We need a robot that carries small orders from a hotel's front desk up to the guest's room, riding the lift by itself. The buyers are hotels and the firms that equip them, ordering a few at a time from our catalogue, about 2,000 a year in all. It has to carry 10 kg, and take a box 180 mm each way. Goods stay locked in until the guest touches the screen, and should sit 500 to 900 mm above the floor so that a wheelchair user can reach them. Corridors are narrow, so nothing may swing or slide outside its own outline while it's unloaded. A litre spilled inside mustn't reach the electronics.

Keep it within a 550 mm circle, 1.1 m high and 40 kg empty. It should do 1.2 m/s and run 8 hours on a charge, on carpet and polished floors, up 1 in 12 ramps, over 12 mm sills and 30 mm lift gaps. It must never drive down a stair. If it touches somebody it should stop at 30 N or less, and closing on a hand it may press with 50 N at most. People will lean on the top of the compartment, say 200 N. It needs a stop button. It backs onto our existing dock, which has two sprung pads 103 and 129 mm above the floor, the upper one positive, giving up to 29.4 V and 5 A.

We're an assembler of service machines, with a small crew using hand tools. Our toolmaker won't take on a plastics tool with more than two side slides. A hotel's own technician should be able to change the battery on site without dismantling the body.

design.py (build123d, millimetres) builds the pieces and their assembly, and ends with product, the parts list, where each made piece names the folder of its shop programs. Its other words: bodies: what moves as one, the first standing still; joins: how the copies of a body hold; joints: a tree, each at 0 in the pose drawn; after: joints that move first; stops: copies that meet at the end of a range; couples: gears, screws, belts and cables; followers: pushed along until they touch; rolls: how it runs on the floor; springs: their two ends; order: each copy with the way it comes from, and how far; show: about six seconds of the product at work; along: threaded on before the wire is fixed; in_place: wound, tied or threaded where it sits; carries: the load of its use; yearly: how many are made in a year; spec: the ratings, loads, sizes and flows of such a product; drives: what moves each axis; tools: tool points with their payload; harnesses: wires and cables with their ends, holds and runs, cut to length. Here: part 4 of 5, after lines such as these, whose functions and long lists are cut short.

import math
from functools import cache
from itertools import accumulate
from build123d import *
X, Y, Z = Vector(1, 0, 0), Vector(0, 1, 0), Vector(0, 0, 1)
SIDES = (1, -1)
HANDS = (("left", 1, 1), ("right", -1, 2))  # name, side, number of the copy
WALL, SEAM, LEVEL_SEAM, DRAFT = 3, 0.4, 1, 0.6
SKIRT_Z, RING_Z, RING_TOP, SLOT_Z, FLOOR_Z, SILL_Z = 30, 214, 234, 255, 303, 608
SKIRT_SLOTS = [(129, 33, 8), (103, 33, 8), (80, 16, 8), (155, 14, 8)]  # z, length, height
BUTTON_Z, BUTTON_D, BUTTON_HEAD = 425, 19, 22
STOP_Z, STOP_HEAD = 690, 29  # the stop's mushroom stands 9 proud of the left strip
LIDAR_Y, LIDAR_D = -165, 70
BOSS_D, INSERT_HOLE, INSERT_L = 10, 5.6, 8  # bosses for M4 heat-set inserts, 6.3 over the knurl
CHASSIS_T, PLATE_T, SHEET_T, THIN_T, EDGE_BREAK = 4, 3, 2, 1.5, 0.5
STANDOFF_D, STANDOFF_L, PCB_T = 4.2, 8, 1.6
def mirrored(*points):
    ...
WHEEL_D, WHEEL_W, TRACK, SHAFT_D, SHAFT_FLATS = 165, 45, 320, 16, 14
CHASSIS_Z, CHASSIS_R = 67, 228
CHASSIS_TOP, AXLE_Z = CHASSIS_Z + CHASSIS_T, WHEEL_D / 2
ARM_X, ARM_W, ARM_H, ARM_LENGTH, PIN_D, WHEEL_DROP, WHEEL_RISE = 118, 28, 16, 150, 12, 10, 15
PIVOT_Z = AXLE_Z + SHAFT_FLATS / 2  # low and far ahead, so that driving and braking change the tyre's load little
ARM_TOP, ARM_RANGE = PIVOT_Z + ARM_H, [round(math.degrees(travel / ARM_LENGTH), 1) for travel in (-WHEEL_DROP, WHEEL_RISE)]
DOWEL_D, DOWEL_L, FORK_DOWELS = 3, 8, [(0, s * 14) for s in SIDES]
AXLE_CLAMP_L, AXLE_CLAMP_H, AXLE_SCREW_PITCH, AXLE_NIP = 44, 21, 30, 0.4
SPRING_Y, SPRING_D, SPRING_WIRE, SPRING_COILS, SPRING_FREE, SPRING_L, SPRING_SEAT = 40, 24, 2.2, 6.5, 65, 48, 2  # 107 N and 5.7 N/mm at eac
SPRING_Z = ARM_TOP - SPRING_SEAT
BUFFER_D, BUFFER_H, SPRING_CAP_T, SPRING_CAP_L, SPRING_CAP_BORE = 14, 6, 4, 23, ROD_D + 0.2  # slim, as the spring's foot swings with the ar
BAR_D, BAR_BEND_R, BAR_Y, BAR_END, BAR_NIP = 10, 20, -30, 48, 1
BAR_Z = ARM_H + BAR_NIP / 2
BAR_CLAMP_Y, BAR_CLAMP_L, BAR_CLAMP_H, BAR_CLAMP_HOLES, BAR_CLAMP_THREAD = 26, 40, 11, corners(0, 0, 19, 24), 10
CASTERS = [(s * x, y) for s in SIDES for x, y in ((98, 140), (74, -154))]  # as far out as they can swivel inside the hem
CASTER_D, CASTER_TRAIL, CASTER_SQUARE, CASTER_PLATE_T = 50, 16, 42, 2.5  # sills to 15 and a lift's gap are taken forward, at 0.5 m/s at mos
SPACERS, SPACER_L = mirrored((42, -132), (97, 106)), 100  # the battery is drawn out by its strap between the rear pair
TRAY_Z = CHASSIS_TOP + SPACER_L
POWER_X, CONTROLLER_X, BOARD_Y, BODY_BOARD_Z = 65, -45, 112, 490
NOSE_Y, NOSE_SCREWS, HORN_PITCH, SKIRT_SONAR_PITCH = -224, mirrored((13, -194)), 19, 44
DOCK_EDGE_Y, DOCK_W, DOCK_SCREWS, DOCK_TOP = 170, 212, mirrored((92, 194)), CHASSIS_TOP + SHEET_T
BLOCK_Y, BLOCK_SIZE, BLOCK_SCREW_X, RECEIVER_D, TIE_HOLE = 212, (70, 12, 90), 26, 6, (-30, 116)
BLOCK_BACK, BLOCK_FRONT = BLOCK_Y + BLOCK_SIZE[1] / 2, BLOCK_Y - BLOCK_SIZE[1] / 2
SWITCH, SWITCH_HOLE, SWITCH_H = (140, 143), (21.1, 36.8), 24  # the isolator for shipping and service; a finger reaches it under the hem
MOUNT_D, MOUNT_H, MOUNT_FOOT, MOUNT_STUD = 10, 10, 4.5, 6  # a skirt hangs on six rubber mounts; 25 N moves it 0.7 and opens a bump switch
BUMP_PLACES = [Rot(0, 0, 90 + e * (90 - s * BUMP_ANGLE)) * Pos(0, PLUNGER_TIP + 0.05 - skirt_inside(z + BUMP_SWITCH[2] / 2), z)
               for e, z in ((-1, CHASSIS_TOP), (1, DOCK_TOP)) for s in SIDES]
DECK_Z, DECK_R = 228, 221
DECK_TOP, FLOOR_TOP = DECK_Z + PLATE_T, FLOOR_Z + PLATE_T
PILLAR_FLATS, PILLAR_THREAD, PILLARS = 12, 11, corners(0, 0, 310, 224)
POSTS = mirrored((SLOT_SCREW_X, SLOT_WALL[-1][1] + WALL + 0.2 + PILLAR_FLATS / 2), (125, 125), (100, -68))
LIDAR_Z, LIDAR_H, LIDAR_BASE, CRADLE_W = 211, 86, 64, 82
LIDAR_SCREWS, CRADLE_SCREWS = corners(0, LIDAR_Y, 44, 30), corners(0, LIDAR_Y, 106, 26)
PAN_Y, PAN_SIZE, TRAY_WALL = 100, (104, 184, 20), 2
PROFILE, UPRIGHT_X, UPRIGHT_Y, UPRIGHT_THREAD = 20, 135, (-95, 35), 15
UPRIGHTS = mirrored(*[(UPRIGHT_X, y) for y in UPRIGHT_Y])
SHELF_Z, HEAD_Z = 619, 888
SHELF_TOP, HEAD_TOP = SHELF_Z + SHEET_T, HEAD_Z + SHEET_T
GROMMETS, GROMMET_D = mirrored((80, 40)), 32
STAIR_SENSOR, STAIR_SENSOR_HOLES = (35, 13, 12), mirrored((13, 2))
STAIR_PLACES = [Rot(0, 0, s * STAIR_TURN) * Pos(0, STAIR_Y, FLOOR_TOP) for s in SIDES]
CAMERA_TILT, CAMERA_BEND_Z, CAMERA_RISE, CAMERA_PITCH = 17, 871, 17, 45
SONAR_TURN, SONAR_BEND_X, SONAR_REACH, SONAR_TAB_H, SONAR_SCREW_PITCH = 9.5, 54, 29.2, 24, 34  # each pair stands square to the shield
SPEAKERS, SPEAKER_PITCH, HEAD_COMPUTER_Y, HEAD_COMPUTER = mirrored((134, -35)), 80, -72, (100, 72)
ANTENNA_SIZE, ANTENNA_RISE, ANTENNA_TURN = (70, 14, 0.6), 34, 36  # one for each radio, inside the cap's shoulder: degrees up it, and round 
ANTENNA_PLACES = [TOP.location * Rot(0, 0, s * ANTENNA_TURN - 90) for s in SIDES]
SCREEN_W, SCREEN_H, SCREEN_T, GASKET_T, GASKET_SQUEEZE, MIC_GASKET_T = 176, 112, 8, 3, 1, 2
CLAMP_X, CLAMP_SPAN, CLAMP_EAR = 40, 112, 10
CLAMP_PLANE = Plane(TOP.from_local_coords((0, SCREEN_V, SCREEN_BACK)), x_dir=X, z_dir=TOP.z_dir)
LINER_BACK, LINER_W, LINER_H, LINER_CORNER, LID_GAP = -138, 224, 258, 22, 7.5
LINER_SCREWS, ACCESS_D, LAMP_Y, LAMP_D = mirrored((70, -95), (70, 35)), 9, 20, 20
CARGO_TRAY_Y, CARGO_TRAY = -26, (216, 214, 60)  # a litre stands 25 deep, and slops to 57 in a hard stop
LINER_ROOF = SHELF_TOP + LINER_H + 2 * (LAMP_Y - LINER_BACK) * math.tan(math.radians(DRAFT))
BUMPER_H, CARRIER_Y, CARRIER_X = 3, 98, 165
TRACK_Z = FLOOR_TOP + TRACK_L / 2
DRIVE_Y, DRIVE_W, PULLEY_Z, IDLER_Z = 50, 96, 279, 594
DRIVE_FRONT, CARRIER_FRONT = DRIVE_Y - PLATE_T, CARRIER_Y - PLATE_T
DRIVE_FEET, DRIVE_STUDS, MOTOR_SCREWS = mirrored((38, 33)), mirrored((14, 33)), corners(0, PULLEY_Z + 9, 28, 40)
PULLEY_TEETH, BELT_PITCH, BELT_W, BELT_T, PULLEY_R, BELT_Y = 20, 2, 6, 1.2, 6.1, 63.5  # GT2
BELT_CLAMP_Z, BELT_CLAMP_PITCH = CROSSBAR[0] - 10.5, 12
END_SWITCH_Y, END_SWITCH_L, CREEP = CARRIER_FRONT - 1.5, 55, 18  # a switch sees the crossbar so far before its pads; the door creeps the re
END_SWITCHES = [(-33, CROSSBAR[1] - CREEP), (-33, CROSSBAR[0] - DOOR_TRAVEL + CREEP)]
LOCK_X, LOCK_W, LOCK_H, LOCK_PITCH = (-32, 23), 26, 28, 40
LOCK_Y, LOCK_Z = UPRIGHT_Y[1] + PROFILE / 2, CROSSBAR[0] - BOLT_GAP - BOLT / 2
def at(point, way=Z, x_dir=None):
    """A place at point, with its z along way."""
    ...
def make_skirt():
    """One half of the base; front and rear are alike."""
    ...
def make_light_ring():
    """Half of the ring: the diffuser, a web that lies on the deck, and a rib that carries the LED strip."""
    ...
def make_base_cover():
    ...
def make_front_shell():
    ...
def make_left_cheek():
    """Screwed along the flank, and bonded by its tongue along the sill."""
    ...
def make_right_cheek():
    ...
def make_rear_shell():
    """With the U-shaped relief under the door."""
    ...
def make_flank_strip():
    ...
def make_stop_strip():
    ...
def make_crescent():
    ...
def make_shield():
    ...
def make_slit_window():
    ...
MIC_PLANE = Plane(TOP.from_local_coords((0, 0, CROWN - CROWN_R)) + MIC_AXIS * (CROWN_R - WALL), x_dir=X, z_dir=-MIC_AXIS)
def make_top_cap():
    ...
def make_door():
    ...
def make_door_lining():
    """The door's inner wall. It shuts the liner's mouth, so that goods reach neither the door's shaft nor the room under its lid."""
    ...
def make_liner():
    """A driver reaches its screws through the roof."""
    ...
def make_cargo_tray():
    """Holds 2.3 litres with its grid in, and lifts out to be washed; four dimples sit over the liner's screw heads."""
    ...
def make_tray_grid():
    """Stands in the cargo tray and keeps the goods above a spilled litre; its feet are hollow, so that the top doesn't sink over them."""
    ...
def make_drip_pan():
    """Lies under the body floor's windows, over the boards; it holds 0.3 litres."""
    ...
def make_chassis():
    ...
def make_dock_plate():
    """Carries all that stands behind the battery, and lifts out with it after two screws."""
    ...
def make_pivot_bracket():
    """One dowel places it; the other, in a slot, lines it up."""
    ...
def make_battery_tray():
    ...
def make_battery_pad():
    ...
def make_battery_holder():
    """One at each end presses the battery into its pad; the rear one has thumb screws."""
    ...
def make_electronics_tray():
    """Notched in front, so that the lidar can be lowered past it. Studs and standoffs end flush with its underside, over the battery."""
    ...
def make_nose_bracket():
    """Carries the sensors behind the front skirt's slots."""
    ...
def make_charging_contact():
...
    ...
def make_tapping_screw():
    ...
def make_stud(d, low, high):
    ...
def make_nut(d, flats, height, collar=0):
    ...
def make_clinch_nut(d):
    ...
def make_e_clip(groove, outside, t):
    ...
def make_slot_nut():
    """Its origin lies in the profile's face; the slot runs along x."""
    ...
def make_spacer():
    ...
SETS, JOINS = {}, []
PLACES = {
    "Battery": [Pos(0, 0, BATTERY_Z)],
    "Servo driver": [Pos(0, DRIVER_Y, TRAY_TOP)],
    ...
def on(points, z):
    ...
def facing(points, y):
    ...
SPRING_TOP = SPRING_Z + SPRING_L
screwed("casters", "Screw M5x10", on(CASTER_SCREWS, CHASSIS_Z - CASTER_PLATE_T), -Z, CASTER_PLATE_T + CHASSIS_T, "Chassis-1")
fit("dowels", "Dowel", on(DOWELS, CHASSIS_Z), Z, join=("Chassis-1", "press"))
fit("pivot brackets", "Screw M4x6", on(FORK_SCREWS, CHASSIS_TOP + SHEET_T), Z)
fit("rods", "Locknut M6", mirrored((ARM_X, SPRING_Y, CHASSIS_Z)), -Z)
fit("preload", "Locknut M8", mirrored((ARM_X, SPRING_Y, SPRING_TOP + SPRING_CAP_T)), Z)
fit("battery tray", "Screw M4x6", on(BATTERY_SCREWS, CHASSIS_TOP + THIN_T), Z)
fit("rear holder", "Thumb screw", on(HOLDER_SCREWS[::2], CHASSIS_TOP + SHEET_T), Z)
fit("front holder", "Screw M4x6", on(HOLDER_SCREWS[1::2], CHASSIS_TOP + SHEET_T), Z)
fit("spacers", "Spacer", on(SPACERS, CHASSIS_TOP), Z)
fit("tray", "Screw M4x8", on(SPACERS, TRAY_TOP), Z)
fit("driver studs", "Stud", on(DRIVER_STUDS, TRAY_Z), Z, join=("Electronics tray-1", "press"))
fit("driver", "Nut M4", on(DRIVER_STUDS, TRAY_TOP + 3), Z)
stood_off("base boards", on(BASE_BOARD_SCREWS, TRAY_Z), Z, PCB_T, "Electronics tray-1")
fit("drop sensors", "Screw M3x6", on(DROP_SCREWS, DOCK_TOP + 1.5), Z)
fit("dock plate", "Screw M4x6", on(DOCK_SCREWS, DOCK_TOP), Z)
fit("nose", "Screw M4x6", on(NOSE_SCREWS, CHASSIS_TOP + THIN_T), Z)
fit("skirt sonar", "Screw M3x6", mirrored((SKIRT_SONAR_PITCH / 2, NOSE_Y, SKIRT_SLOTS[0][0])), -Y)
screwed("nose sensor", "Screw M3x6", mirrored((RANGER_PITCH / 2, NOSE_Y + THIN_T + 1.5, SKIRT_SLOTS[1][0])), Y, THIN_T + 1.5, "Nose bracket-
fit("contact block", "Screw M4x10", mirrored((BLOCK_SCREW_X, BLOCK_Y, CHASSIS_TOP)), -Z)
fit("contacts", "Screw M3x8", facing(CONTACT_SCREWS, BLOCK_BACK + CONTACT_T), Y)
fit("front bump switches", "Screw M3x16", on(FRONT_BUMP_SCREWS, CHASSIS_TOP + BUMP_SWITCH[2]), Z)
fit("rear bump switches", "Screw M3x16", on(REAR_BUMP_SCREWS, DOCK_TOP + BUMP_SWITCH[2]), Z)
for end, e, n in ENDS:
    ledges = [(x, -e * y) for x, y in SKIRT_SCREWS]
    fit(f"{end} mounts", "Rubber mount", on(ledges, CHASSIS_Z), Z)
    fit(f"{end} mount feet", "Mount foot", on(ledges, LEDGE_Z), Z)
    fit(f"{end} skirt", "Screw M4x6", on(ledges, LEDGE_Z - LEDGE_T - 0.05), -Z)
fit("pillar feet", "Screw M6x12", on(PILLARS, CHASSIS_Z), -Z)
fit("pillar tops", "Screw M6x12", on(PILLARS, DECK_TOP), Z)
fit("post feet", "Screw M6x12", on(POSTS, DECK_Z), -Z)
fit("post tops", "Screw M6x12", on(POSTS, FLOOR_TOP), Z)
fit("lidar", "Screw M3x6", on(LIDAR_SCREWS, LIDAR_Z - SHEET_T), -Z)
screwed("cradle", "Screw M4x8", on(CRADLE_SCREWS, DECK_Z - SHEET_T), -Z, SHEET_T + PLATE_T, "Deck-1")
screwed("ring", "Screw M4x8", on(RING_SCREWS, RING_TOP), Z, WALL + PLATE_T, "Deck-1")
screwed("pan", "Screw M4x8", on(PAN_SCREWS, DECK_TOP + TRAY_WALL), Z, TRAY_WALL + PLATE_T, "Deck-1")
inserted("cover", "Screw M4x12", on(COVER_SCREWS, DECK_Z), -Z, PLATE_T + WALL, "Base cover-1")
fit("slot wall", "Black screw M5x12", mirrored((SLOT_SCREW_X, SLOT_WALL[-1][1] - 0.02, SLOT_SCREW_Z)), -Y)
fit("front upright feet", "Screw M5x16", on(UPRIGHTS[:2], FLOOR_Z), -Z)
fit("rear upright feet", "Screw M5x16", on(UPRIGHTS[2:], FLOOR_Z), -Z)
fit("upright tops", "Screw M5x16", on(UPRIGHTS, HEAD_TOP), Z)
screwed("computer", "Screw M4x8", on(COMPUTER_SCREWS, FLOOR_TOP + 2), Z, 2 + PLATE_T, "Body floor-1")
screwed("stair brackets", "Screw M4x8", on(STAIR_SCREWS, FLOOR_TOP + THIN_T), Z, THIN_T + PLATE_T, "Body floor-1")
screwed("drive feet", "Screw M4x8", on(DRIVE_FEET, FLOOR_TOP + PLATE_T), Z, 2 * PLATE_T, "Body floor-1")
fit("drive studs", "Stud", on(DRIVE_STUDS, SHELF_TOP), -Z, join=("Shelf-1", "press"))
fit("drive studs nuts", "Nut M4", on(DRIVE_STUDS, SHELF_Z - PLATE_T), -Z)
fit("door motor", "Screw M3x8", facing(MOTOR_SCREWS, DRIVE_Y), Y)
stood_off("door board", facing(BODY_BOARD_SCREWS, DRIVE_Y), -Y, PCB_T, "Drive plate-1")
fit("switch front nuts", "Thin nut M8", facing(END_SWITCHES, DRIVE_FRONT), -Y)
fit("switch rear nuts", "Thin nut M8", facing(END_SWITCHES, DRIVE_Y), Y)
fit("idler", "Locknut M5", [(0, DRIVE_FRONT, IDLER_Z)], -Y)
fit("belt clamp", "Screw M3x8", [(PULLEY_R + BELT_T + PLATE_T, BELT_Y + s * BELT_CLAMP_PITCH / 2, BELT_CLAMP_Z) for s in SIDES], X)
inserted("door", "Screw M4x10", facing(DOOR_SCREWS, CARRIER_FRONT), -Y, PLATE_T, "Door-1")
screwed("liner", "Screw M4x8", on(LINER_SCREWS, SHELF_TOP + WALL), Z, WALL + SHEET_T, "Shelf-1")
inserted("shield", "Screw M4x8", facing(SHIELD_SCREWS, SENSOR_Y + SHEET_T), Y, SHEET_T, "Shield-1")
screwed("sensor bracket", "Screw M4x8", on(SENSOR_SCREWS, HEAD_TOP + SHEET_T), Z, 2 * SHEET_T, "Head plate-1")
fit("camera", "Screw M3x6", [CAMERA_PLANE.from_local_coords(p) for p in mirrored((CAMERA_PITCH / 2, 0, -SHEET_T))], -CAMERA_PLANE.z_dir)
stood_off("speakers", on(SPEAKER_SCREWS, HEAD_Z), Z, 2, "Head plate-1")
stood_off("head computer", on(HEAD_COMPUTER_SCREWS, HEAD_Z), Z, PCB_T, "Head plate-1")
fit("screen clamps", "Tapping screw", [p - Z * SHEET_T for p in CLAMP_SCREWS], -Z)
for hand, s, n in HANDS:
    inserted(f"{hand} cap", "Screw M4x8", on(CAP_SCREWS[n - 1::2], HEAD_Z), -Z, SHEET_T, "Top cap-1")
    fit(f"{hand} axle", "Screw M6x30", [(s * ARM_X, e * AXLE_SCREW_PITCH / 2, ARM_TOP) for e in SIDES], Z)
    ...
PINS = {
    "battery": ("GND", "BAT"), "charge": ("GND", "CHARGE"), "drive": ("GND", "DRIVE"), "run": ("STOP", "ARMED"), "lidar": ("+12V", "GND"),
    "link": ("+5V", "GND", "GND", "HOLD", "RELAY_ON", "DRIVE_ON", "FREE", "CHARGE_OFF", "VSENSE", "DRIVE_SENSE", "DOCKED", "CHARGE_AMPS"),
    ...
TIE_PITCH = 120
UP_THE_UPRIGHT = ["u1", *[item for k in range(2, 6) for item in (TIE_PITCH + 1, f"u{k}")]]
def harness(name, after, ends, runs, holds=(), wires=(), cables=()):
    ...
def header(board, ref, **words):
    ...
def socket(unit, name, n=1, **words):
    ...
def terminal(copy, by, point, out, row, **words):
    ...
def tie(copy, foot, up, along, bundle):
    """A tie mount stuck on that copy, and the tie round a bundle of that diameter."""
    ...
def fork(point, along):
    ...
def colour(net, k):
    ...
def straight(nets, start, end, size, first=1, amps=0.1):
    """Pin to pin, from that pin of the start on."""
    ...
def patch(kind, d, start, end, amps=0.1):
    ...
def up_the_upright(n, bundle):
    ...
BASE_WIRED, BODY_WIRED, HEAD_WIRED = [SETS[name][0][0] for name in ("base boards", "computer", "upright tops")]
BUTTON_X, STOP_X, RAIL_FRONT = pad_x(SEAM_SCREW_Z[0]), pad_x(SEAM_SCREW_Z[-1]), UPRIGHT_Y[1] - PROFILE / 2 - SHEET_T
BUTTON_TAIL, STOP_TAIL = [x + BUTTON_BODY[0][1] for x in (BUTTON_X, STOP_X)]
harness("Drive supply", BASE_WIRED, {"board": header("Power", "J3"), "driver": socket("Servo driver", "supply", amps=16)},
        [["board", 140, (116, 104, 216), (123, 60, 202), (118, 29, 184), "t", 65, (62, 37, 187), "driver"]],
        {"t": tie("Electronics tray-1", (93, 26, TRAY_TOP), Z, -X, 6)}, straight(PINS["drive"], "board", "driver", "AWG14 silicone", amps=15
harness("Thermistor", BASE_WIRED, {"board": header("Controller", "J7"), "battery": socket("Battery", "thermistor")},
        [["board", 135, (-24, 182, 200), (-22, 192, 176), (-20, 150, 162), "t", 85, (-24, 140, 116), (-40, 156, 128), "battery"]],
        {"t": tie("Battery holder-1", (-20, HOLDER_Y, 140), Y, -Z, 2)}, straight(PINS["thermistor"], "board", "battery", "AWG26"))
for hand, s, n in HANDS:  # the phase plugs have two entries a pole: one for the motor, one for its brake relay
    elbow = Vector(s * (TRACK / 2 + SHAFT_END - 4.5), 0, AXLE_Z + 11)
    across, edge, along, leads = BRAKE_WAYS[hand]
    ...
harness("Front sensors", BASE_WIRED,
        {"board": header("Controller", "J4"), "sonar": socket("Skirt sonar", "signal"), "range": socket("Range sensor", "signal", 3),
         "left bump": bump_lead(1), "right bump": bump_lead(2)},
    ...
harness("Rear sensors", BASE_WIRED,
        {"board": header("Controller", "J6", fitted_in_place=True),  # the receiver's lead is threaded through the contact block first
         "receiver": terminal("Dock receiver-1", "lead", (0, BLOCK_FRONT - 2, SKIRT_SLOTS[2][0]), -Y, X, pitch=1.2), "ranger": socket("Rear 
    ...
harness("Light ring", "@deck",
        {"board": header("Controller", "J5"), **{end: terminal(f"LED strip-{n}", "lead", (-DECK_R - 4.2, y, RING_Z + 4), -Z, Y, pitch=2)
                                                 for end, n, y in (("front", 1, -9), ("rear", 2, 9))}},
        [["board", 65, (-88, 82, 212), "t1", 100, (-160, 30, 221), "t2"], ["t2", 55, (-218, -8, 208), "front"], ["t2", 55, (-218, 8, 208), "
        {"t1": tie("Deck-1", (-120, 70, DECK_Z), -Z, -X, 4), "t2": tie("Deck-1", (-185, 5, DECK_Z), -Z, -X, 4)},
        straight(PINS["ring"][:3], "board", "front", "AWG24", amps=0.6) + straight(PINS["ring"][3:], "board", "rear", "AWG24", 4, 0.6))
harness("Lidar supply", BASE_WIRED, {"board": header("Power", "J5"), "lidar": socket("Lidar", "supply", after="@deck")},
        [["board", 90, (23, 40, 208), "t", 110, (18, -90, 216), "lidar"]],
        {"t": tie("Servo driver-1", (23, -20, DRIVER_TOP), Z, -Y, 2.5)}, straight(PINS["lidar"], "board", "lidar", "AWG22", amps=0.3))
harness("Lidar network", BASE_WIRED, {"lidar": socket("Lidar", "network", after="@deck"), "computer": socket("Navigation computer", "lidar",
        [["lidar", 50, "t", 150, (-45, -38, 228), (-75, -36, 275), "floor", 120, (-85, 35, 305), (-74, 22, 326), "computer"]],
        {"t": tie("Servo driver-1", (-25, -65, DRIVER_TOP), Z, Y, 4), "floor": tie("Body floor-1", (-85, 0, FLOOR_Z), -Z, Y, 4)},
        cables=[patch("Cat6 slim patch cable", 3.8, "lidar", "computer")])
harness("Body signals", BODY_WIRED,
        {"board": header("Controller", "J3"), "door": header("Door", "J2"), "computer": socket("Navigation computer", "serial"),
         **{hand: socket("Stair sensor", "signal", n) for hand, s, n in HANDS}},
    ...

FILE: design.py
harness("Trunk", HEAD_WIRED,
        {"board": header("Power", "J6"), "door": header("Door", "J1"),
         "stop": terminal("Stop button-1", "spade 2.8", (STOP_TAIL, 0, STOP_Z - 4), -X, Y, pitch=7),
         "computer": socket("Navigation computer", "supply"), "network": socket("Navigation computer", "head"),
         "head": socket("Head computer", "supply"), "head network": socket("Head computer", "network")},
        [{"via": ["board", 130, (80, 40, 285), "y"], "cover": "braid"},
         ["y", 105, (60, 38, 360), "plate", 70, (26, 26, 424), (20, 16, 436), "door"],
         ["y", 80, "side", 140, (120, 16, 420), (142, 12, 460), "low rail", TIE_PITCH + 1, "high rail", 80, (144, 6, 668), "stop"],
         ["y", 90, (86, 28, 336), (97, 8, 318), "floor"], ["floor", 65, (102, -50, 320), "computer"],
         ["floor", 60, "foot", 105, (112, -108, 318), (128, -115, 338), "u1"],
         ["network", 85, (128, -122, 336), "u1"], [*UP_THE_UPRIGHT],
         ["u5", 105, (128, -113, 888), (105, -97, 904), "head network"], ["u5", 145, (136, -112, 895), (118, -86, 904), (90, -73, 901), "head"]],
        {"y": fork((80, 40, 320), Z), "plate": tie("Drive plate-1", (32, DRIVE_FRONT, 402), -Y, Z, 4.5),
         "side": tie("Upright-3", (UPRIGHT_X - PROFILE / 2, UPRIGHT_Y[1], 380), -X, Z, 2.5),
         **{hold: tie("Body floor-1", (102, y, FLOOR_TOP), Z, -Y, 4) for hold, y in (("floor", -24), ("foot", -80))},
         **{hold: tie("Left rail-1", (154, RAIL_FRONT, z), -Y, Z, 3) for hold, z in (("low rail", 500), ("high rail", 500 + TIE_PITCH))},
         **up_the_upright(1, 5.5)},
        [wire for pin, end, first, size, amps in ((1, "computer", 1, "AWG20", 1.5), (2, "head", 1, "AWG20", 1), (3, "door", 1, "AWG22", 1),
                                                  (4, "door", 3, "AWG22", 0.1), (5, "door", 5, "AWG22", 0.1), (6, "stop", 1, "AWG22", 0.1))
         for wire in [[net, f"board.{pin + 6 * k}", f"{end}.{first + k}", f"{size} {colour(net, pin)}", amps]
                      for k, net in enumerate(PINS["body supply"][pin - 1::6])]],
        [patch("Cat6 slim patch cable", 3.8, "network", "head network")])
harness("Camera", HEAD_WIRED, {"computer": socket("Navigation computer", "camera"), "camera": socket("Depth camera", "data")},
        [["computer", 85, (-130, -122, 336), *UP_THE_UPRIGHT, 120, (-131, -120, 878), (-116, -143, 884), (-95, -156, 885), "camera"]],
        up_the_upright(2, 4), cables=[patch("USB cable", 4, "computer", "camera", 0.4)])
harness("Door motor", BODY_WIRED, {"board": header("Door", "J3"),
                                   "motor": terminal("Door motor-1", "lead", (0, DRIVE_FRONT - 17, PULLEY_Z + 108), Z, -X, pitch=2)},
        [["board", 75, (0, 16, 434), (0, 24, 408), "motor"]], wires=straight(PINS["door motor"], "board", "motor", "AWG24", amps=0.5))
harness("End switches", BODY_WIRED,
        {"board": header("Door", "J4"), **{end: terminal(f"End switch-{n}", "lead", (x, END_SWITCH_Y - END_SWITCH_L, z), -Y, X, pitch=1.2)
                                           for n, end, (x, z) in zip((1, 2), ("shut", "open"), END_SWITCHES)}},
        [["board", 100, (-36, 18, 505), (-38, 32, 550), "t1", 50, (-35, 28, 596), "shut"],
         ["board", 105, (-38, 18, 476), (-40, 32, 428), "t2", 100, (-40, 42, 360), (-35, 26, 330), "open"]],
        {"t1": tie("Drive plate-1", (-40, DRIVE_FRONT, 570), -Y, Z, 2), "t2": tie("Drive plate-1", (-40, DRIVE_FRONT, 402), -Y, -Z, 2)},
        straight(PINS["end switches"][:3], "board", "open", "AWG26") + straight(PINS["end switches"][3:], "board", "shut", "AWG26", 4))
for hand, s, n in HANDS:
    harness(f"{hand.title()} lock", BODY_WIRED,
            {"board": header("Door", f"J{6 + n}", keyed="either socket serves"),
             "lock": terminal(f"Door lock-{n}", "lead", (s * (UPRIGHT_X + LOCK_X[0]), LOCK_Y + 6, LOCK_Z - 7), X * -s, Z, pitch=2)},
            [["board", 110, (s * 46, 20, 514), (s * 70, 38, 540), "lock"]], wires=straight(PINS[f"{hand} lock"], "board", "lock", "AWG24", amps=0.25))
harness("Buttons", BODY_WIRED,
        {"board": header("Door", "J5"), "stop": terminal("Stop button-1", "spade 2.8", (STOP_TAIL, 0, STOP_Z + 4), -X, Y, pitch=7),
         "power": terminal("Power button-1", "spade 2.8", (-BUTTON_TAIL, 0, BUTTON_Z), X, Y, pitch=7)},
        [["board", 140, (48, 16, 477), (115, 13, 488), "low rail", TIE_PITCH + 1, "high rail", 75, (136, 8, 682), "stop"],
         ["board", 135, (32, 14, 490), (16, 28, 552), "plate", 145, (-40, 26, 560), (-108, 33, 560), "high", 61, "right", 90, (-124, 10, 436), "power"]],
        {"plate": tie("Drive plate-1", (-12, DRIVE_FRONT, 562), -Y, -X, 2.5),
         **{hold: tie("Upright-4", (PROFILE / 2 - UPRIGHT_X, UPRIGHT_Y[1], z), X, -Z, 2.5) for hold, z in (("high", 530), ("right", 470))},
         **{hold: tie("Left rail-1", (UPRIGHT_X + 1, RAIL_FRONT, z), -Y, Z, 3) for hold, z in (("low rail", 520), ("high rail", 520 + TIE_PITCH))}},
        straight(PINS["buttons"][:2], "board", "power", "AWG24") + straight(PINS["buttons"][2:], "board", "stop", "AWG24", 3))
harness("Sonars", HEAD_WIRED, {"board": header("Door", "J6"), **{hand: socket("Sonar pair", "signal", n, keyed=f"label {hand}") for hand, s, n in HANDS}},
        [["board", 145, (0, 10, 552), (0, -20, 604), "shelf", 145, (0, -105, 602), (0, -130, 597), (0, -146, 625), "liner"],
         *[["liner", 122, (s * 26, -153, 735), hand] for hand, s, n in HANDS]],
        {"shelf": tie("Shelf-1", (0, -70, SHELF_Z), -Z, -Y, 3.5), "liner": tie("Liner-1", (0, LINER_BACK, 665), -Y, Z, 3.5)},
        straight(PINS["sonars"][:4], "board", "right", "AWG26") + straight(PINS["sonars"][4:], "board", "left", "AWG26", 5))
harness("Speakers", HEAD_WIRED,
        {"computer": socket("Head computer", "speakers"),
         **{hand: terminal(f"Speaker-{n}", "lead", (x - s * 15, y + 13, HEAD_TOP + 10), X * -s, Y, pitch=2) for (hand, s, n), (x, y) in zip(HANDS, SPEAKERS)}},
        [["computer", 100, (s * 12, -30, 917), (s * 52, -22, 900), f"{hand} tie", 41, hand] for hand, s, n in HANDS],
        {f"{hand} tie": tie("Head plate-1", (s * 80, -22, HEAD_TOP), Z, X * s, 2) for hand, s, n in HANDS},
        straight(("RIGHT_P", "RIGHT_N"), "computer", "right", "AWG26", amps=0.8) + straight(("LEFT_P", "LEFT_N"), "computer", "left", "AWG26", 3, 0.8))
harness("Lamp", HEAD_WIRED, {"computer": socket("Head computer", "lamp"), "lamp": terminal("Lamp-1", "lead", (0, LAMP_Y, LINER_ROOF + 14), Z, X, pitch=2)},
        [["computer", 90, (26, -28, 920), (8, 10, 910), "lamp"]], wires=straight(("LAMP", "GND"), "computer", "lamp", "AWG26"))
for name, s, place in zip(("WiFi antenna", "Mobile antenna"), SIDES, ANTENNA_PLACES):
    feed = Plane(place * at(under_shoulder(ANTENNA_SIZE[2]).rotate(Axis.X, 90), -X.rotate(Axis.Y, -ANTENNA_RISE), Y))
    harness(name, HEAD_WIRED,
            {"computer": terminal("Head computer-1", "U.FL", (s * 10, HEAD_COMPUTER_Y - 31, HEAD_Z + STANDOFF_L + PCB_T + 1), Z, X, exit=-Y,
                                  keyed=f"label {name}"),
             "antenna": terminal(f"{name}-1", "lead", feed.origin, feed.z_dir, feed.x_dir)},
            [["computer", 50, (s * 18, -120, 898), "plate", 125, (s * 82, -112, 902), (s * 88, -116, 922), "antenna"]],
            {"plate": tie("Head plate-1", (s * 44, -124, HEAD_TOP), Z, X * s, 1.2)}, cables=[patch("coax", 1.13, "computer", "antenna")])
harness("Screen", HEAD_WIRED, {"computer": socket("Head computer", "screen"), "screen": socket("Touchscreen", "data")},
        [{"via": ["computer", 112, (-16, -104, 920), (16, -92, 918), (22, -66, 918), "screen"], "cover": "twisted"}],
        wires=straight(("+5V_SCREEN", "+5V_SCREEN", "GND", "GND", *[f"LVDS{k}_{pole}" for k in range(5) for pole in "PN"], "GND", "TOUCH_SCL", "TOUCH_SDA",
                        "TOUCH_INT", "TOUCH_RESET", "DIM"),
                       "computer", "screen", "AWG28", amps=0.3))
harness("Microphones", HEAD_WIRED, {"computer": socket("Head computer", "microphones"), "board": header("Microphone", "J1")},
        [["computer", 130, (-28, -28, 922), (-36, 8, 906), (-16, 38, 896), "board"]], wires=straight(PINS["microphones"], "computer", "board", "AWG28"))


# ---------------------------------------------------------------- Assembly

if __name__ == "__main__":
    hubs = [Location((s * TRACK / 2, 0, AXLE_Z), 90 - 90 * s) for s in SIDES]
    halves = [Rot(0, 0, 0), Rot(0, 0, 180)]
    locks = [at((s * UPRIGHT_X, LOCK_Y, LOCK_Z), Y, X * s) for s in SIDES]

    def each(places, piece):
        return [place * piece for place in places]

    def pair(x, y, z, way=Z, x_dir=X):
        return [at((s * x, y, z), way, x_dir) for s in SIDES]

    assembly = Compound(children=[
        Pos(0, 0, CHASSIS_Z) * make_chassis(),  # Chassis-1
        *each([Pos(x, y) for x, y in CASTERS], make_caster_plate()),  # Caster plate
        *each([Pos(x, y) for x, y in CASTERS], make_caster_fork()),  # Caster fork
        *each([Pos(x, y + CASTER_TRAIL, CASTER_D / 2) for x, y in CASTERS], make_caster_wheels()),  # Caster wheels
        *each(pair(ARM_X, -ARM_LENGTH, CHASSIS_TOP), make_pivot_bracket()),  # Pivot bracket
        *each(pair(ARM_X, -ARM_LENGTH, PIVOT_Z, X, Y), make_pivot_pin()),  # Pivot pin
        *each(pair(ARM_X, -ARM_LENGTH, PIVOT_Z), make_swing_arm()),  # Swing arm
        *each(pair(ARM_X, 0, AXLE_Z + SHAFT_FLATS / 2 - AXLE_NIP), make_axle_clamp()),  # Axle clamp
        Pos(0, -ARM_LENGTH, PIVOT_Z + BAR_Z) * make_torsion_bar(),  # Torsion bar-1
        *each(pair(ARM_X, BAR_CLAMP_Y - ARM_LENGTH, ARM_TOP + BAR_NIP, -Z), make_bar_clamp()),  # Bar clamp
        *each(hubs, make_hub_stator()),  # Hub stator
        *each(hubs, make_hub_rotor()),  # Hub rotor
        *each(hubs, make_hub_magnets()),  # Hub magnets
        *each([hub * Pos(14 * s, 0, 0) for hub in hubs for s in SIDES], make_hub_bearing()),  # Hub bearing
        *each(hubs, make_tyre()),  # Tyre
        *each(pair(ARM_X, SPRING_Y, CHASSIS_TOP), make_spring_rod()),  # Spring rod
        *each(pair(ARM_X, SPRING_Y, SPRING_Z), make_spring()),  # Spring
        *each(pair(ARM_X, SPRING_Y, SPRING_TOP), make_spring_cap()),  # Spring cap
        *each(pair(ARM_X, SPRING_Y, CHASSIS_TOP) + pair(ARM_X, SPRING_Y, SPRING_TOP - SPRING_CAP_L - BUFFER_H), make_buffer()),  # Buffer
        Pos(0, 0, CHASSIS_TOP) * make_battery_tray(),  # Battery tray-1
        Pos(0, 0, CHASSIS_TOP + THIN_T) * make_battery_pad(),  # Battery pad-1
        *each(PLACES["Battery"], make_battery()),  # Battery
        *each([Pos(0, 0, CHASSIS_TOP) * half for half in halves], make_battery_holder()),  # Battery holder
        Pos(*SWITCH, CHASSIS_Z) * make_main_switch(),  # Main switch-1
        Pos(0, 0, CHASSIS_TOP) * make_dock_plate(),  # Dock plate-1
        Pos(0, BLOCK_Y, DOCK_TOP) * make_contact_block(),  # Contact block-1
        *each([Pos(0, BLOCK_BACK, z) for z, _, _ in SKIRT_SLOTS[:2]], make_charging_contact()),  # Charging contact
        at((0, BLOCK_BACK, SKIRT_SLOTS[2][0]), Y) * make_dock_receiver(),  # Dock receiver-1
        *each(PLACES["Rear ranger"], make_rear_ranger()),  # Rear ranger
        *each(BUMP_PLACES, make_bump_switch()),  # Bump switch
        *each(BUMP_PLACES, make_bump_plunger()),  # Bump plunger
        Pos(0, NOSE_Y, CHASSIS_TOP) * make_nose_bracket(),  # Nose bracket-1
        *each(PLACES["Skirt sonar"], make_skirt_sonar()),  # Skirt sonar
        *each(PLACES["Range sensor"], make_range_sensor()),  # Range sensor
        Pos(0, 0, TRAY_Z) * make_electronics_tray(),  # Electronics tray-1
        *each(PLACES["Servo driver"], make_servo_driver()),  # Servo driver
        Pos(POWER_X, BOARD_Y, TRAY_Z + STANDOFF_L) * make_power_board(),  # Power board-1
        Pos(CONTROLLER_X, BOARD_Y, TRAY_Z + STANDOFF_L) * make_controller_board(),  # Controller board-1
        *each([Pos(p) for p in on(PILLARS, CHASSIS_TOP)], make_pillar()),  # Pillar
        Pos(0, 0, DECK_Z) * make_deck(),  # Deck-1
        Pos(0, PAN_Y, DECK_TOP) * make_drip_pan(),  # Drip pan-1
        Pos(0, LIDAR_Y, LIDAR_Z) * make_lidar_cradle(),  # Lidar cradle-1
        *each(PLACES["Lidar"], make_lidar()),  # Lidar
        *each(halves, make_skirt()),  # Skirt
        make_slot_plug(),  # Slot plug-1
        *each(PLACES["Rubber mount"], make_rubber_mount()),  # Rubber mount
        *each(PLACES["Mount foot"], make_mount_foot()),  # Mount foot
        *each(halves, make_light_ring()),  # Light ring
        *each(halves, make_led_strip()),  # LED strip
        make_base_cover(),  # Base cover-1
        *each([Pos(p) for p in on(POSTS, DECK_TOP)], make_post()),  # Post
        Pos(0, 0, FLOOR_Z) * make_body_floor(),  # Body floor-1
        *each([Pos(p) for p in on(GROMMETS, FLOOR_Z)], make_grommet()),  # Grommet
        *each(STAIR_PLACES, make_stair_bracket()),  # Stair bracket
        *each(PLACES["Stair sensor"], make_stair_sensor()),  # Stair sensor
        *each(PLACES["Navigation computer"], make_navigation_computer()),  # Navigation computer
        *each([Pos(p) for p in on(UPRIGHTS, FLOOR_TOP)], make_upright()),  # Upright
        make_left_rail(),  # Left rail-1
        make_right_rail(),  # Right rail-1
        at((STOP_X, 0, STOP_Z), X) * make_stop_button(),  # Stop button-1
        at((-BUTTON_X, 0, BUTTON_Z), -X) * make_button(),  # Power button-1
        *each([at((STOP_X - SHEET_T, 0, STOP_Z), -X), at((SHEET_T - BUTTON_X, 0, BUTTON_Z), X)], make_nut(BUTTON_D, 22, 3)),  # Button nut
        *each(locks, make_door_lock()),  # Door lock
        *each(locks, make_lock_bolt()),  # Lock bolt
        *each([at((s * (UPRIGHT_X + PROFILE / 2), UPRIGHT_Y[1], TRACK_Z), X * s, Z) for s in SIDES], make_door_track()),  # Door track
        make_drive_plate(),  # Drive plate-1
        Pos(0, DRIVE_FRONT, PULLEY_Z) * make_door_motor(),  # Door motor-1
        Pos(0, DRIVE_FRONT, PULLEY_Z) * make_door_motor_shaft(),  # Door motor shaft-1
        Pos(0, BELT_Y, PULLEY_Z) * make_drive_pulley(),  # Drive pulley-1
        Pos(0, BELT_Y - 8, PULLEY_Z + 7.5) * make_stud(3, -5, 0),  # Set screw-1
        at((0, DRIVE_Y, IDLER_Z), Y) * make_idler_pin(),  # Idler pin-1
        Pos(0, BELT_Y, IDLER_Z) * make_idler(),  # Idler-1
        at((0, DRIVE_Y + IDLER_SEAT + 0.05, IDLER_Z), Y, X) * make_e_clip(4, 9, 0.7),  # Idler clip-1
        Pos(0, BELT_Y, (PULLEY_Z + IDLER_Z) / 2) * make_door_belt(),  # Door belt-1
        Pos(PULLEY_R, BELT_Y, BELT_CLAMP_Z) * make_belt_clamp(),  # Belt clamp-1
        *each([at(p, Y) for p in facing(END_SWITCHES, END_SWITCH_Y)], make_stud(8, -END_SWITCH_L, 0)),  # End switch
        at((0, DRIVE_Y - STANDOFF_L, BODY_BOARD_Z), -Y, X) * make_door_board(),  # Door board-1
        make_door_carrier(),  # Door carrier-1
        make_door(),  # Door-1
        make_door_lining(),  # Door lining-1
        *each(pair(60, CARRIER_Y - PLATE_T / 2, FLOOR_TOP, -Z) + pair(14, CARRIER_Y - PLATE_T / 2, SHELF_Z), make_stud(10, -BUMPER_H, 0)),  # End pad
        Pos(0, 0, SHELF_Z) * make_shelf(),  # Shelf-1
        make_liner(),  # Liner-1
        make_edge_foam(),  # Edge foam-1
        Pos(0, 0, SHELF_TOP + WALL) * make_cargo_tray(),  # Cargo tray-1
        Pos(0, CARGO_TRAY_Y, SHELF_TOP + WALL + TRAY_WALL) * make_tray_grid(),  # Tray grid-1
        Location((0, LAMP_Y, LINER_ROOF), (2 * DRAFT, 0, 0)) * make_lamp(),  # Lamp-1
        Pos(0, 0, HEAD_Z) * make_head_plate(),  # Head plate-1
        *each(PLACES["Head computer"], make_head_computer()),  # Head computer
        *each([Pos(p) for p in on(SPEAKERS, HEAD_Z + STANDOFF_L)], make_speaker()),  # Speaker
        ANTENNA_PLACES[0] * make_antenna(),  # WiFi antenna-1
        ANTENNA_PLACES[1] * make_antenna(),  # Mobile antenna-1
        make_sensor_bracket(),  # Sensor bracket-1
        *each(PLACES["Depth camera"], make_depth_camera()),  # Depth camera
        *each(PLACES["Sonar pair"], make_sonar_pair()),  # Sonar pair
        make_shield(),  # Shield-1
        make_slit_window(),  # Slit window-1
        make_top_cap(),  # Top cap-1
        *each(PLACES["Touchscreen"], make_touchscreen()),  # Touchscreen
        CLAMP_PLANE.location * make_display(),  # Display-1
        CLAMP_PLANE.offset(SCREEN_T).location * make_screen_gasket(),  # Screen gasket-1
        *each([Pos(CLAMP_PLANE.origin + X * (s * CLAMP_X)) for s in SIDES], make_screen_clamp()),  # Screen clamp
        MIC_PLANE.offset(0.1).location * make_microphone_gasket(),  # Microphone gasket-1
        MIC_PLANE.offset(0.1 + MIC_GASKET_T).location * make_microphone_board(),  # Microphone board-1
        make_front_shell(),  # Front shell-1
        make_rear_shell(),  # Rear shell-1
        make_sill_felt(),  # Sill felt-1
        make_left_cheek(),  # Left cheek-1
        make_right_cheek(),  # Right cheek-1
        Rot(0, 0, 90) * make_stop_strip(),  # Stop strip-1
        Rot(0, 0, -90) * make_flank_strip(),  # Flank strip-1
        make_crescent(),  # Crescent-1
        *each(PLACES["Bush"], make_bush()),  # Bush
        *each(PLACES["Pin clip"], make_e_clip(9, 18.5, 1.1)),  # Pin clip
        *each(PLACES["Roller"], make_roller()),  # Roller

        *each(PLACES["Spacer"], make_spacer()),  # Spacer
        *each(PLACES["Tie mount"], make_tie_mount()),  # Tie mount
        *each(PLACES["Screw M3x6"], make_button_screw(3, 6)),  # Screw M3x6
        *each(PLACES["Screw M3x8"], make_button_screw(3, 8)),  # Screw M3x8
        *each(PLACES["Screw M3x16"], make_button_screw(3, 16)),  # Screw M3x16
        *each(PLACES["Screw M4x6"], make_button_screw(4, 6)),  # Screw M4x6
        *each(PLACES["Screw M4x8"], make_button_screw(4, 8)),  # Screw M4x8
        *each(PLACES["Screw M4x10"], make_button_screw(4, 10)),  # Screw M4x10
        *each(PLACES["Screw M4x12"], make_button_screw(4, 12)),  # Screw M4x12
        *each(PLACES["Screw M4x20"], make_button_screw(4, 20)),  # Screw M4x20
        *each(PLACES["Thumb screw"], make_thumb_screw()),  # Thumb screw
        *each(PLACES["Screw M5x10"], make_button_screw(5, 10)),  # Screw M5x10
        *each(PLACES["Black screw M5x12"], make_button_screw(5, 12)),  # Black screw M5x12
        *each(PLACES["Screw M5x16"], make_button_screw(5, 16)),  # Screw M5x16
        *each(PLACES["Screw M6x12"], make_button_screw(6, 12)),  # Screw M6x12
        *each(PLACES["Screw M6x30"], make_cap_screw()),  # Screw M6x30
        *each(PLACES["Countersunk screw M4x10"], make_countersunk_screw()),  # Countersunk screw M4x10
        *each(PLACES["Tapping screw"], make_tapping_screw()),  # Tapping screw
        *each(PLACES["Stud"], make_stud(4, 0, 10)),  # Stud
        *each(PLACES["Dowel"], make_stud(DOWEL_D, 0, DOWEL_L)),  # Dowel
        *each(PLACES["Clinch nut M3"], make_clinch_nut(3)),  # Clinch nut M3
        *each(PLACES["Clinch nut M4"], make_clinch_nut(4)),  # Clinch nut M4
        *each(PLACES["Clinch nut M5"], make_clinch_nut(5)),  # Clinch nut M5
        *each(PLACES["Standoff"], ring(STANDOFF_D, 3, 0, STANDOFF_L)),  # Standoff
        *each(PLACES["Insert"], ring(INSERT_HOLE + 0.08, 4, -INSERT_L, 0)),  # Insert
        *each(PLACES["Slot nut"], make_slot_nut()),  # Slot nut
        *each(PLACES["Nut M4"], make_nut(4, 7, 3.2)),  # Nut M4
        *each(PLACES["Thin nut M5"], make_nut(5, 8, 2.5)),  # Thin nut M5
        *each(PLACES["Thin nut M8"], make_nut(8, 13, 4)),  # Thin nut M8
        *each(PLACES["Locknut M5"], make_nut(5, 8, 4.7, 1.5)),  # Locknut M5
        *each(PLACES["Locknut M6"], make_nut(6, 10, 5.2, 1.8)),  # Locknut M6
        *each(PLACES["Locknut M8"], make_nut(8, 13, 6.8, 2.4)),  # Locknut M8
    ])


# ---------------------------------------------------------------- Product

WHITE, ORANGE, BLACK = "#f4f1ec paint", "#dd4208 paint", "black plastic"
STEEL, SHEET_STEEL, BAR_STEEL = "mild steel S235", "steel DC01", "free-cutting steel 11SMnPb30"
SHEET_ALUMINIUM, ALUMINIUM, CONTACT_METAL = "aluminium 5052-H32", "aluminium 6061-T6", "brass C260"
HUB_MOTOR = "6.5 inch brushless hub servo motor 24 V 150 W, direct drive, Hall sensors and 1024-line encoder, solid tyre 165 x 45"
CASTER = "twin-wheel swivel castor 50 mm, polyurethane treads, double ball race, 250 N"
DOOR_MOTOR = "worm gearbox motor 24 V 20 W, 40:1, 130 rpm, 0.5 Nm, self-locking, with Hall encoder"
DOOR_LOCK = "solenoid bolt lock 24 V 5 W, sprung shut, stroke 10, holds 1000 N across the bolt"
MOUNT = "rubber bobbin mount 10 x 10, M4 male-female, 40 Shore A, 5 N/mm in shear"
BUMP = "snap-action switch with leads, normally closed, gold contacts, 30 V 0.1 A; its sprung plunger trips at 0.7 of 3 mm"
SCREEN = "7 inch capacitive touchscreen module, LVDS, 5 V 3 W"
DOOR_FORCE = 45  # newtons at the belt, by the door board's current limit; the motor could give 78
PITCH = {3: 0.5, 4: 0.7, 5: 0.8, 6: 1, 8: 1.25}


def made(material, finish, *names, **words):
    return {name: {"folder": name.lower().replace(" ", "_"), "material": material, "finish": finish, **words} for name in names}


def bought(what, material, finish, grams, **words):
    return {"bought": what, "material": material, "finish": finish, "grams": grams, **words}


def threads(d, points, way, depth, male=False, pitch=None):
    return [{"male": male, "d": d, "pitch": pitch or PITCH[d], "from": Vector(p), "to": Vector(p) + way * depth} for p in points]


def all_of(piece, count):
    return [f"{piece}-{k + 1}" for k in range(count)]


def of(*sets):
    return [copy for name in sets for copy in SETS[name][0]]


def height(copy):
    piece, number = copy.split("-")
    return PLACES[piece][int(number) - 1].position.Z


def put(way, travel, *copies):
    return {"put": list(copies), "from": way, "travel": travel}


def drive(*sets, travel=20):
    """One step for each set, from the way that it faces."""
    return [put(SETS[name][1], travel, *SETS[name][0]) for name in sets]


def ties_on(*copies):
    return [name for copy in copies for name in SETS if name.startswith(copy + " tie")]


def stuck(*copies):
    return drive(*ties_on(*copies))


def reach(copies, *moves):
    return {"put": copies, "path": list(moves)}


def group(name, first, *steps):
    return {"group": name, "steps": [{"put": first}, *steps]}


def wheel(n):
    return [f"Hub rotor-{n}", f"Hub magnets-{n}", f"Tyre-{n}", f"Hub bearing-{2 * n - 1}", f"Hub bearing-{2 * n}"]


def bolts(drawn):
    return {f"{hand} bolt": drawn for hand, s, n in HANDS}


def wheel_steps(hand, s, n):
    return [
        group(f"{hand} wheel", [f"Swing arm-{n}"], *drive(f"{hand} outer bush", f"{hand} inner bush"), put(-Z, 110, f"Hub stator-{n}", *wheel(n)),
              put(-Z, 30, f"Axle clamp-{n}"), *drive(f"{hand} axle", travel=45)),
        put(Z, 210, f"@{hand} wheel"), put(X * -s, 50, f"Pivot pin-{n}"), put(Z, 25, *of(f"{hand} outer clip", f"{hand} inner clip"))]


def flank_steps(hand, s, n):
    """Track and rail stand on the body floor while their screws are tightened, and the lock on a gauge bar."""
    button = "Stop button-1" if s > 0 else "Power button-1"
    return [
        group(f"{hand} rail", [f"{hand.title()} rail-1"], *drive(f"{hand} seam nuts"), put(X * s, 45, button), put(X * -s, 40, f"Button nut-{n}")),
        *[put(Z, 560, nut) for nut in sorted(of(f"{hand} rail nuts", f"{hand} track nuts", f"{hand} lock nuts"), key=height)],
        put(X * s, 20, f"Door track-{n}"), *drive(f"{hand} track"), put(-Y, 30, f"@{hand} rail"), *drive(f"{hand} rail"),
        put(Y, 30, f"Door lock-{n}", f"Lock bolt-{n}"), *drive(f"{hand} lock")]


def stair_steps(hand, s, n):
    screws = f"{hand} stair sensor"
    return [group(screws, [f"Stair bracket-{n}"], put(-SETS[screws][1], 15, f"Stair sensor-{n}"), *drive(screws)),
            put(Z, 30, "@" + screws)]


def roller_steps(hand, s, n):
    pairs = zip(of(f"{hand} rollers"), of(f"{hand} rollers setting"))
    return [step for roller, nut in pairs for step in (group(roller.lower(), [roller], put(X * s, 20, nut)), put(X * -s, 20, "@" + roller.lower()))]


product = {
    "name": "Hotel delivery robot",
    "yearly": 2000,
    "pieces": {
        **made("ABS", WHITE, "Skirt", "Base cover", "Shield", "Top cap"),
        **made("ABS", ORANGE, "Front shell", "Rear shell", "Left cheek", "Right cheek"),
        **made("ABS", BLACK, "Flank strip", "Stop strip"),
        **made("ABS", "light grey plastic", "Liner", "Door lining"),
        **made("PP", "light grey plastic", "Cargo tray", "Tray grid", "Drip pan"),
        **made("PC", "#0c0b10 plastic", "Door", "Crescent", "Slit window"),
        **made("PC", "#cfc8ff plastic", "Light ring"),
        **made(STEEL, "black paint", "Chassis"),
        **made(SHEET_STEEL, "black paint", "Nose bracket", "Stair bracket"),
        **made(SHEET_STEEL, "zinc steel", "Pivot bracket", "Battery tray", "Battery holder", "Lidar cradle", "Door carrier", "Screen clamp", "Dock plate"),
        **made(SHEET_ALUMINIUM, "aluminium", "Electronics tray", "Deck", "Shelf", "Left rail", "Right rail", "Drive plate", "Head plate", "Sensor bracket"),
        **made(SHEET_ALUMINIUM, WHITE, "Body floor"),
        **made(CONTACT_METAL, "nickel", "Charging contact"),
        **made(ALUMINIUM, "aluminium", "Swing arm", "Axle clamp", "Bar clamp", "Spring cap"),
        **made("aluminium 6063-T6", "aluminium", "Upright"),
        **made(BAR_STEEL, "zinc steel", "Pivot pin", "Spring rod", "Idler pin", "Pillar", "Post"),
        **made("spring steel", "blackened steel", "Spring", "Torsion bar"),
        **made("acetal (POM)", BLACK, "Door track", "Contact block"),
        **made("rubber NR", "black rubber", "Buffer"),
        **made("foam", "dark grey foam", "Battery pad", "Screen gasket", "Microphone gasket"),
        **made("FR4", "green plastic", "Power board", "Controller board", "Door board", "Microphone board"),
        "Hub stator": bought(HUB_MOTOR, "steel", "copper", 1400),
        "Hub rotor": bought(HUB_MOTOR, "aluminium", "black paint", 750),
        "Hub magnets": bought(HUB_MOTOR, "steel", "nickel", 220),
        "Hub bearing": bought(HUB_MOTOR, "steel", "steel", 40),
        "Tyre": bought(HUB_MOTOR, "rubber", "black rubber", 450),
        "Caster plate": bought(CASTER, "steel", "zinc steel", 95),
        "Caster fork": bought(CASTER, "steel", "black paint", 90),
        "Caster wheels": bought(CASTER, "PA6", "dark grey plastic", 55),
        "Bush": bought("flanged polymer plain bush 12 x 14 x 11", "acetal (POM)", "dark grey plastic", 1),
        "Battery": bought("lithium-ion battery pack 7S8P 25.2 V 25.6 Ah 20 A, with protection board, thermistor and pull strap", "PVC", "#2457a8 plastic", 4500),
        "Main switch": bought("snap-in rocker switch 20 A 36 V DC, cut-out 36.8 x 21.1, for panels to 6 mm", "PA6", BLACK, 28),
        "Servo driver": bought("two-channel hub servo driver 24 V, 15 A peak a channel, CAN, with supply current limit and quick-stop input", "aluminium",
                               "black paint", 430),
        "Navigation computer": bought("fanless navigation computer 12 V 15 W, two Ethernet ports, USB 3", "aluminium", "dark grey paint", 900),
        "Head computer": bought("Android board computer 12 V 8 W with amplifier, Wi-Fi and 4G", "FR4", "green plastic", 90),
        "Lidar": bought("2D lidar 270 degrees 25 m, 12 V 3 W, Ethernet", "PC", BLACK, 280,
                        threads=threads(3, [(x, y - LIDAR_Y, 0) for x, y in LIDAR_SCREWS], Z, 7)),
        "Depth camera": bought("stereo depth camera, USB 3, 5 V 2 W", "aluminium", "dark grey paint", 72,
                               threads=threads(3, mirrored((CAMERA_PITCH / 2, 0, 0)), Z, 6)),
        "Sonar pair": bought("ultrasonic sensor pair 40 kHz in rubber sleeves, 5 V 0.1 W", "ABS", BLACK, 22,
                             threads=threads(3, mirrored((SONAR_SCREW_PITCH / 2, 0, 0)), Z, 6)),
        "Skirt sonar": bought("ultrasonic sensor pair 40 kHz with horns, 5 V 0.1 W", "ABS", BLACK, 16,
                              threads=threads(3, mirrored((SKIRT_SONAR_PITCH / 2, 0, 0)), -Z, 6)),
        "Range sensor": bought("infrared range sensor GP2Y0A41, 5 V 0.1 W", "ABS", BLACK, 4),
        "Stair sensor": bought("time-of-flight range sensor 0.2 to 8 m, beam 2 degrees, 100 Hz, serial output at 3.3 V, supply 5 V 0.35 W", "ABS", BLACK, 6,
                               threads=threads(3, on(STAIR_SENSOR_HOLES, 0), Z, 6)),
        "Rear ranger": bought("multi-zone time-of-flight range sensor to 2 m, field 60 degrees, pulse output, M6 barrel, 5 V 0.3 W", "PC", BLACK, 4,
                              threads=threads(RECEIVER_D, ORIGIN, -Z, BLOCK_SIZE[1] + 2, True)),
        "Bump switch": bought(BUMP, "PA6", BLACK, 7),
        "Bump plunger": bought(BUMP, "acetal (POM)", "white plastic", 0.3),
        "Rubber mount": bought(MOUNT, "rubber", "black rubber", 2, threads=threads(4, ORIGIN, Z, MOUNT_STUD, True)),
        "Mount foot": bought(MOUNT, "steel", "zinc steel", 2, threads=threads(4, ORIGIN, Z, MOUNT_FOOT)),
        "Slot plug": bought("oval blanking plug 14 x 8", "LDPE", "white plastic", 0.4),
        "Thumb screw": bought("knurled thumb screw DIN 464 M4x8", "steel", "zinc steel", 8, threads=threads(4, ORIGIN, -Z, 8, True)),
        "Dock receiver": bought("infrared docking receiver 38 kHz, M6 barrel, 5 V", "PC", BLACK, 3,
                                threads=threads(RECEIVER_D, ORIGIN, -Z, BLOCK_SIZE[1] + 2, True)),
        "Stop button": bought("emergency stop button 19 mm, red mushroom head, twist to release, two normally closed contacts, 24 V 3 A", "PA6",
                              "#d01818 plastic", 28, threads=threads(BUTTON_D, ORIGIN, -Z, 12, True, 1)),
        "Power button": bought("push button 19 mm, normally open, 24 V 3 A", "stainless steel 304", "stainless steel", 26,
                               threads=threads(BUTTON_D, ORIGIN, -Z, 12, True, 1)),
        "Button nut": bought("panel nut M19x1", "brass", "nickel", 3, threads=threads(BUTTON_D, ORIGIN, Z, 3, pitch=1)),
        "Touchscreen": bought(SCREEN, "glass", BLACK, 160),
        "Display": bought(SCREEN, "glass", "#2f9bf0 plastic", 60),
        "Speaker": bought("boxed speaker 4 ohm 3 W, 70 x 30", "ABS", BLACK, 35),
        "WiFi antenna": bought("self-adhesive film antenna 70 x 14 for plastic housings, 2.4 and 5 GHz, U.FL lead", "PET", BLACK, 1),
        "Mobile antenna": bought("self-adhesive film antenna 70 x 14 for plastic housings, 4G 700 to 2700 MHz, U.FL lead", "PET", BLACK, 1),
        "Lamp": bought("snap-in LED lamp 20 mm, 12 V 0.5 W", "PC", "white plastic", 7),
        "LED strip": bought("self-adhesive addressable LED strip 10 mm, 0.7 m, 5 V 3 W", "PET", "white plastic", 20),
        "Door motor": bought(DOOR_MOTOR, "steel", "zinc steel", 340, threads=threads(3, [(x, 0, z - PULLEY_Z) for x, z in MOTOR_SCREWS], -Y, 7)),
        "Door motor shaft": bought(DOOR_MOTOR, "steel", "steel", 9),
        "Door lock": bought(DOOR_LOCK, "steel", "zinc steel", 115),
        "Lock bolt": bought(DOOR_LOCK, "steel", "nickel", 34),
        "Drive pulley": bought("GT2 timing pulley, 20 teeth, D-bore 6", "aluminium", "aluminium", 6, threads=threads(3, [(0, -8, 8)], -Z, 5.5)),
        "Idler": bought("GT2 idler pulley, 20 teeth, on ball bearings, bore 5", "aluminium", "aluminium", 5),
        "Door belt": bought("GT2 toothed belt 670 x 6, glass cord", "rubber CR", "black rubber", 6),
        "Belt clamp": bought("toothed clamp plate for GT2 x 6 belt", "aluminium", "aluminium", 2,
                             threads=threads(3, [(0, s * BELT_CLAMP_PITCH / 2, 0) for s in SIDES], -X, 3)),
        "Roller": bought("ball-bearing stud roller 13 x 6, M5 x 16", "steel", "steel", 10, threads=threads(5, [(0, 0, 7)], Z, 16, True)),
        "End switch": bought("inductive proximity sensor M8x1, 2 mm, 5 V", "brass", "nickel", 15, threads=threads(8, ORIGIN, -Z, END_SWITCH_L, True, 1)),
        "Grommet": bought("rubber grommet for a 32 mm hole in 3 mm sheet", "rubber", "black rubber", 4),
        "Sill felt": bought("self-adhesive felt tape 10 x 1.5", "felt", "black felt", 1),
        "Edge foam": bought("self-adhesive foam tape 12 x 6", "foam", "dark grey foam", 2),
        "Insert": bought("heat-set threaded insert M4 x 8, knurl 6.3, for a 5.6 hole", "brass", "brass", 1, threads=threads(4, ORIGIN, -Z, INSERT_L)),
        "Tie mount": bought("self-adhesive cable tie mount 13 x 13", "PA6", "white plastic", 0.3),
        "Spacer": bought("hexagon spacer M4 x 100, male-female", "brass", "nickel", 34,
                         threads=threads(4, ORIGIN, -Z, 6, True) + threads(4, [(0, 0, SPACER_L)], -Z, 9)),
        "Slot nut": bought("slot nut M4 with sprung ball, for 20 series profile", "steel", "zinc steel", 2, threads=threads(4, [(0, 0, -0.6)], -Z, 4.6)),
        **{name: {"bought": "ISO7380 " + name.split()[-1], "finish": "zinc steel"} for name in PLACES if name.startswith("Screw")},
        "Black screw M5x12": {"bought": "ISO7380 M5x12", "finish": "blackened steel"},
        **{name: {"bought": standard} for name, standard in {
            "Screw M6x30": "ISO4762 M6x30", "Countersunk screw M4x10": "ISO10642 M4x10", "Tapping screw": "TAPPING 2.9x9.5", "Set screw": "ISO4026 M3x5",
            "Stud": "STUD M4x10", "Standoff": "STANDOFF M3x8", "Dowel": "ISO2338 3x8", "Clinch nut M3": "CLINCH M3", "Clinch nut M4": "CLINCH M4",
            "Clinch nut M5": "CLINCH M5",
            "Nut M4": "ISO4032 M4", "Thin nut M5": "ISO4035 M5", "Thin nut M8": "ISO4035 M8x1",
            "Locknut M5": "ISO7040 M5", "Locknut M6": "ISO7040 M6", "Locknut M8": "ISO7040 M8",
            "Pin clip": "DIN6799 9", "Idler clip": "DIN6799 4", "End pad": "FOOT 10x3"}.items()},
    },
    "bodies": {
        "frame": ["Chassis-1"],
        **{f"{hand} arm": [f"Swing arm-{n}", f"Axle clamp-{n}", f"Bar clamp-{n}", f"Hub stator-{n}",
                           *of(f"{hand} axle", f"{hand} bar clamp", f"{hand} outer bush", f"{hand} inner bush", *ties_on(f"Swing arm-{n}"))]
           for hand, s, n in HANDS},
        **{f"{hand} wheel": wheel(n) for hand, s, n in HANDS},
        **{f"caster fork {n}": [f"Caster fork-{n}"] for n in range(1, 5)},
        **{f"caster wheels {n}": [f"Caster wheels-{n}"] for n in range(1, 5)},
        "door": ["Door carrier-1", "Door-1", "Door lining-1", "Belt clamp-1",
                 *of("door", "door inserts", "belt clamp", *[name for name in SETS if "rollers" in name])],
        "door pulley": ["Door motor shaft-1", "Drive pulley-1", "Set screw-1"],
        "idler": ["Idler-1"],
        **{f"{hand} bolt": [f"Lock bolt-{n}"] for hand, s, n in HANDS},
        "front bumper": ["Skirt-1", "Slot plug-1", *of("front mount feet", "front skirt")],
        "rear bumper": ["Skirt-2", *of("rear mount feet", "rear skirt")],
        **{f"plunger {n}": [f"Bump plunger-{n}"] for n in range(1, 5)},
    },
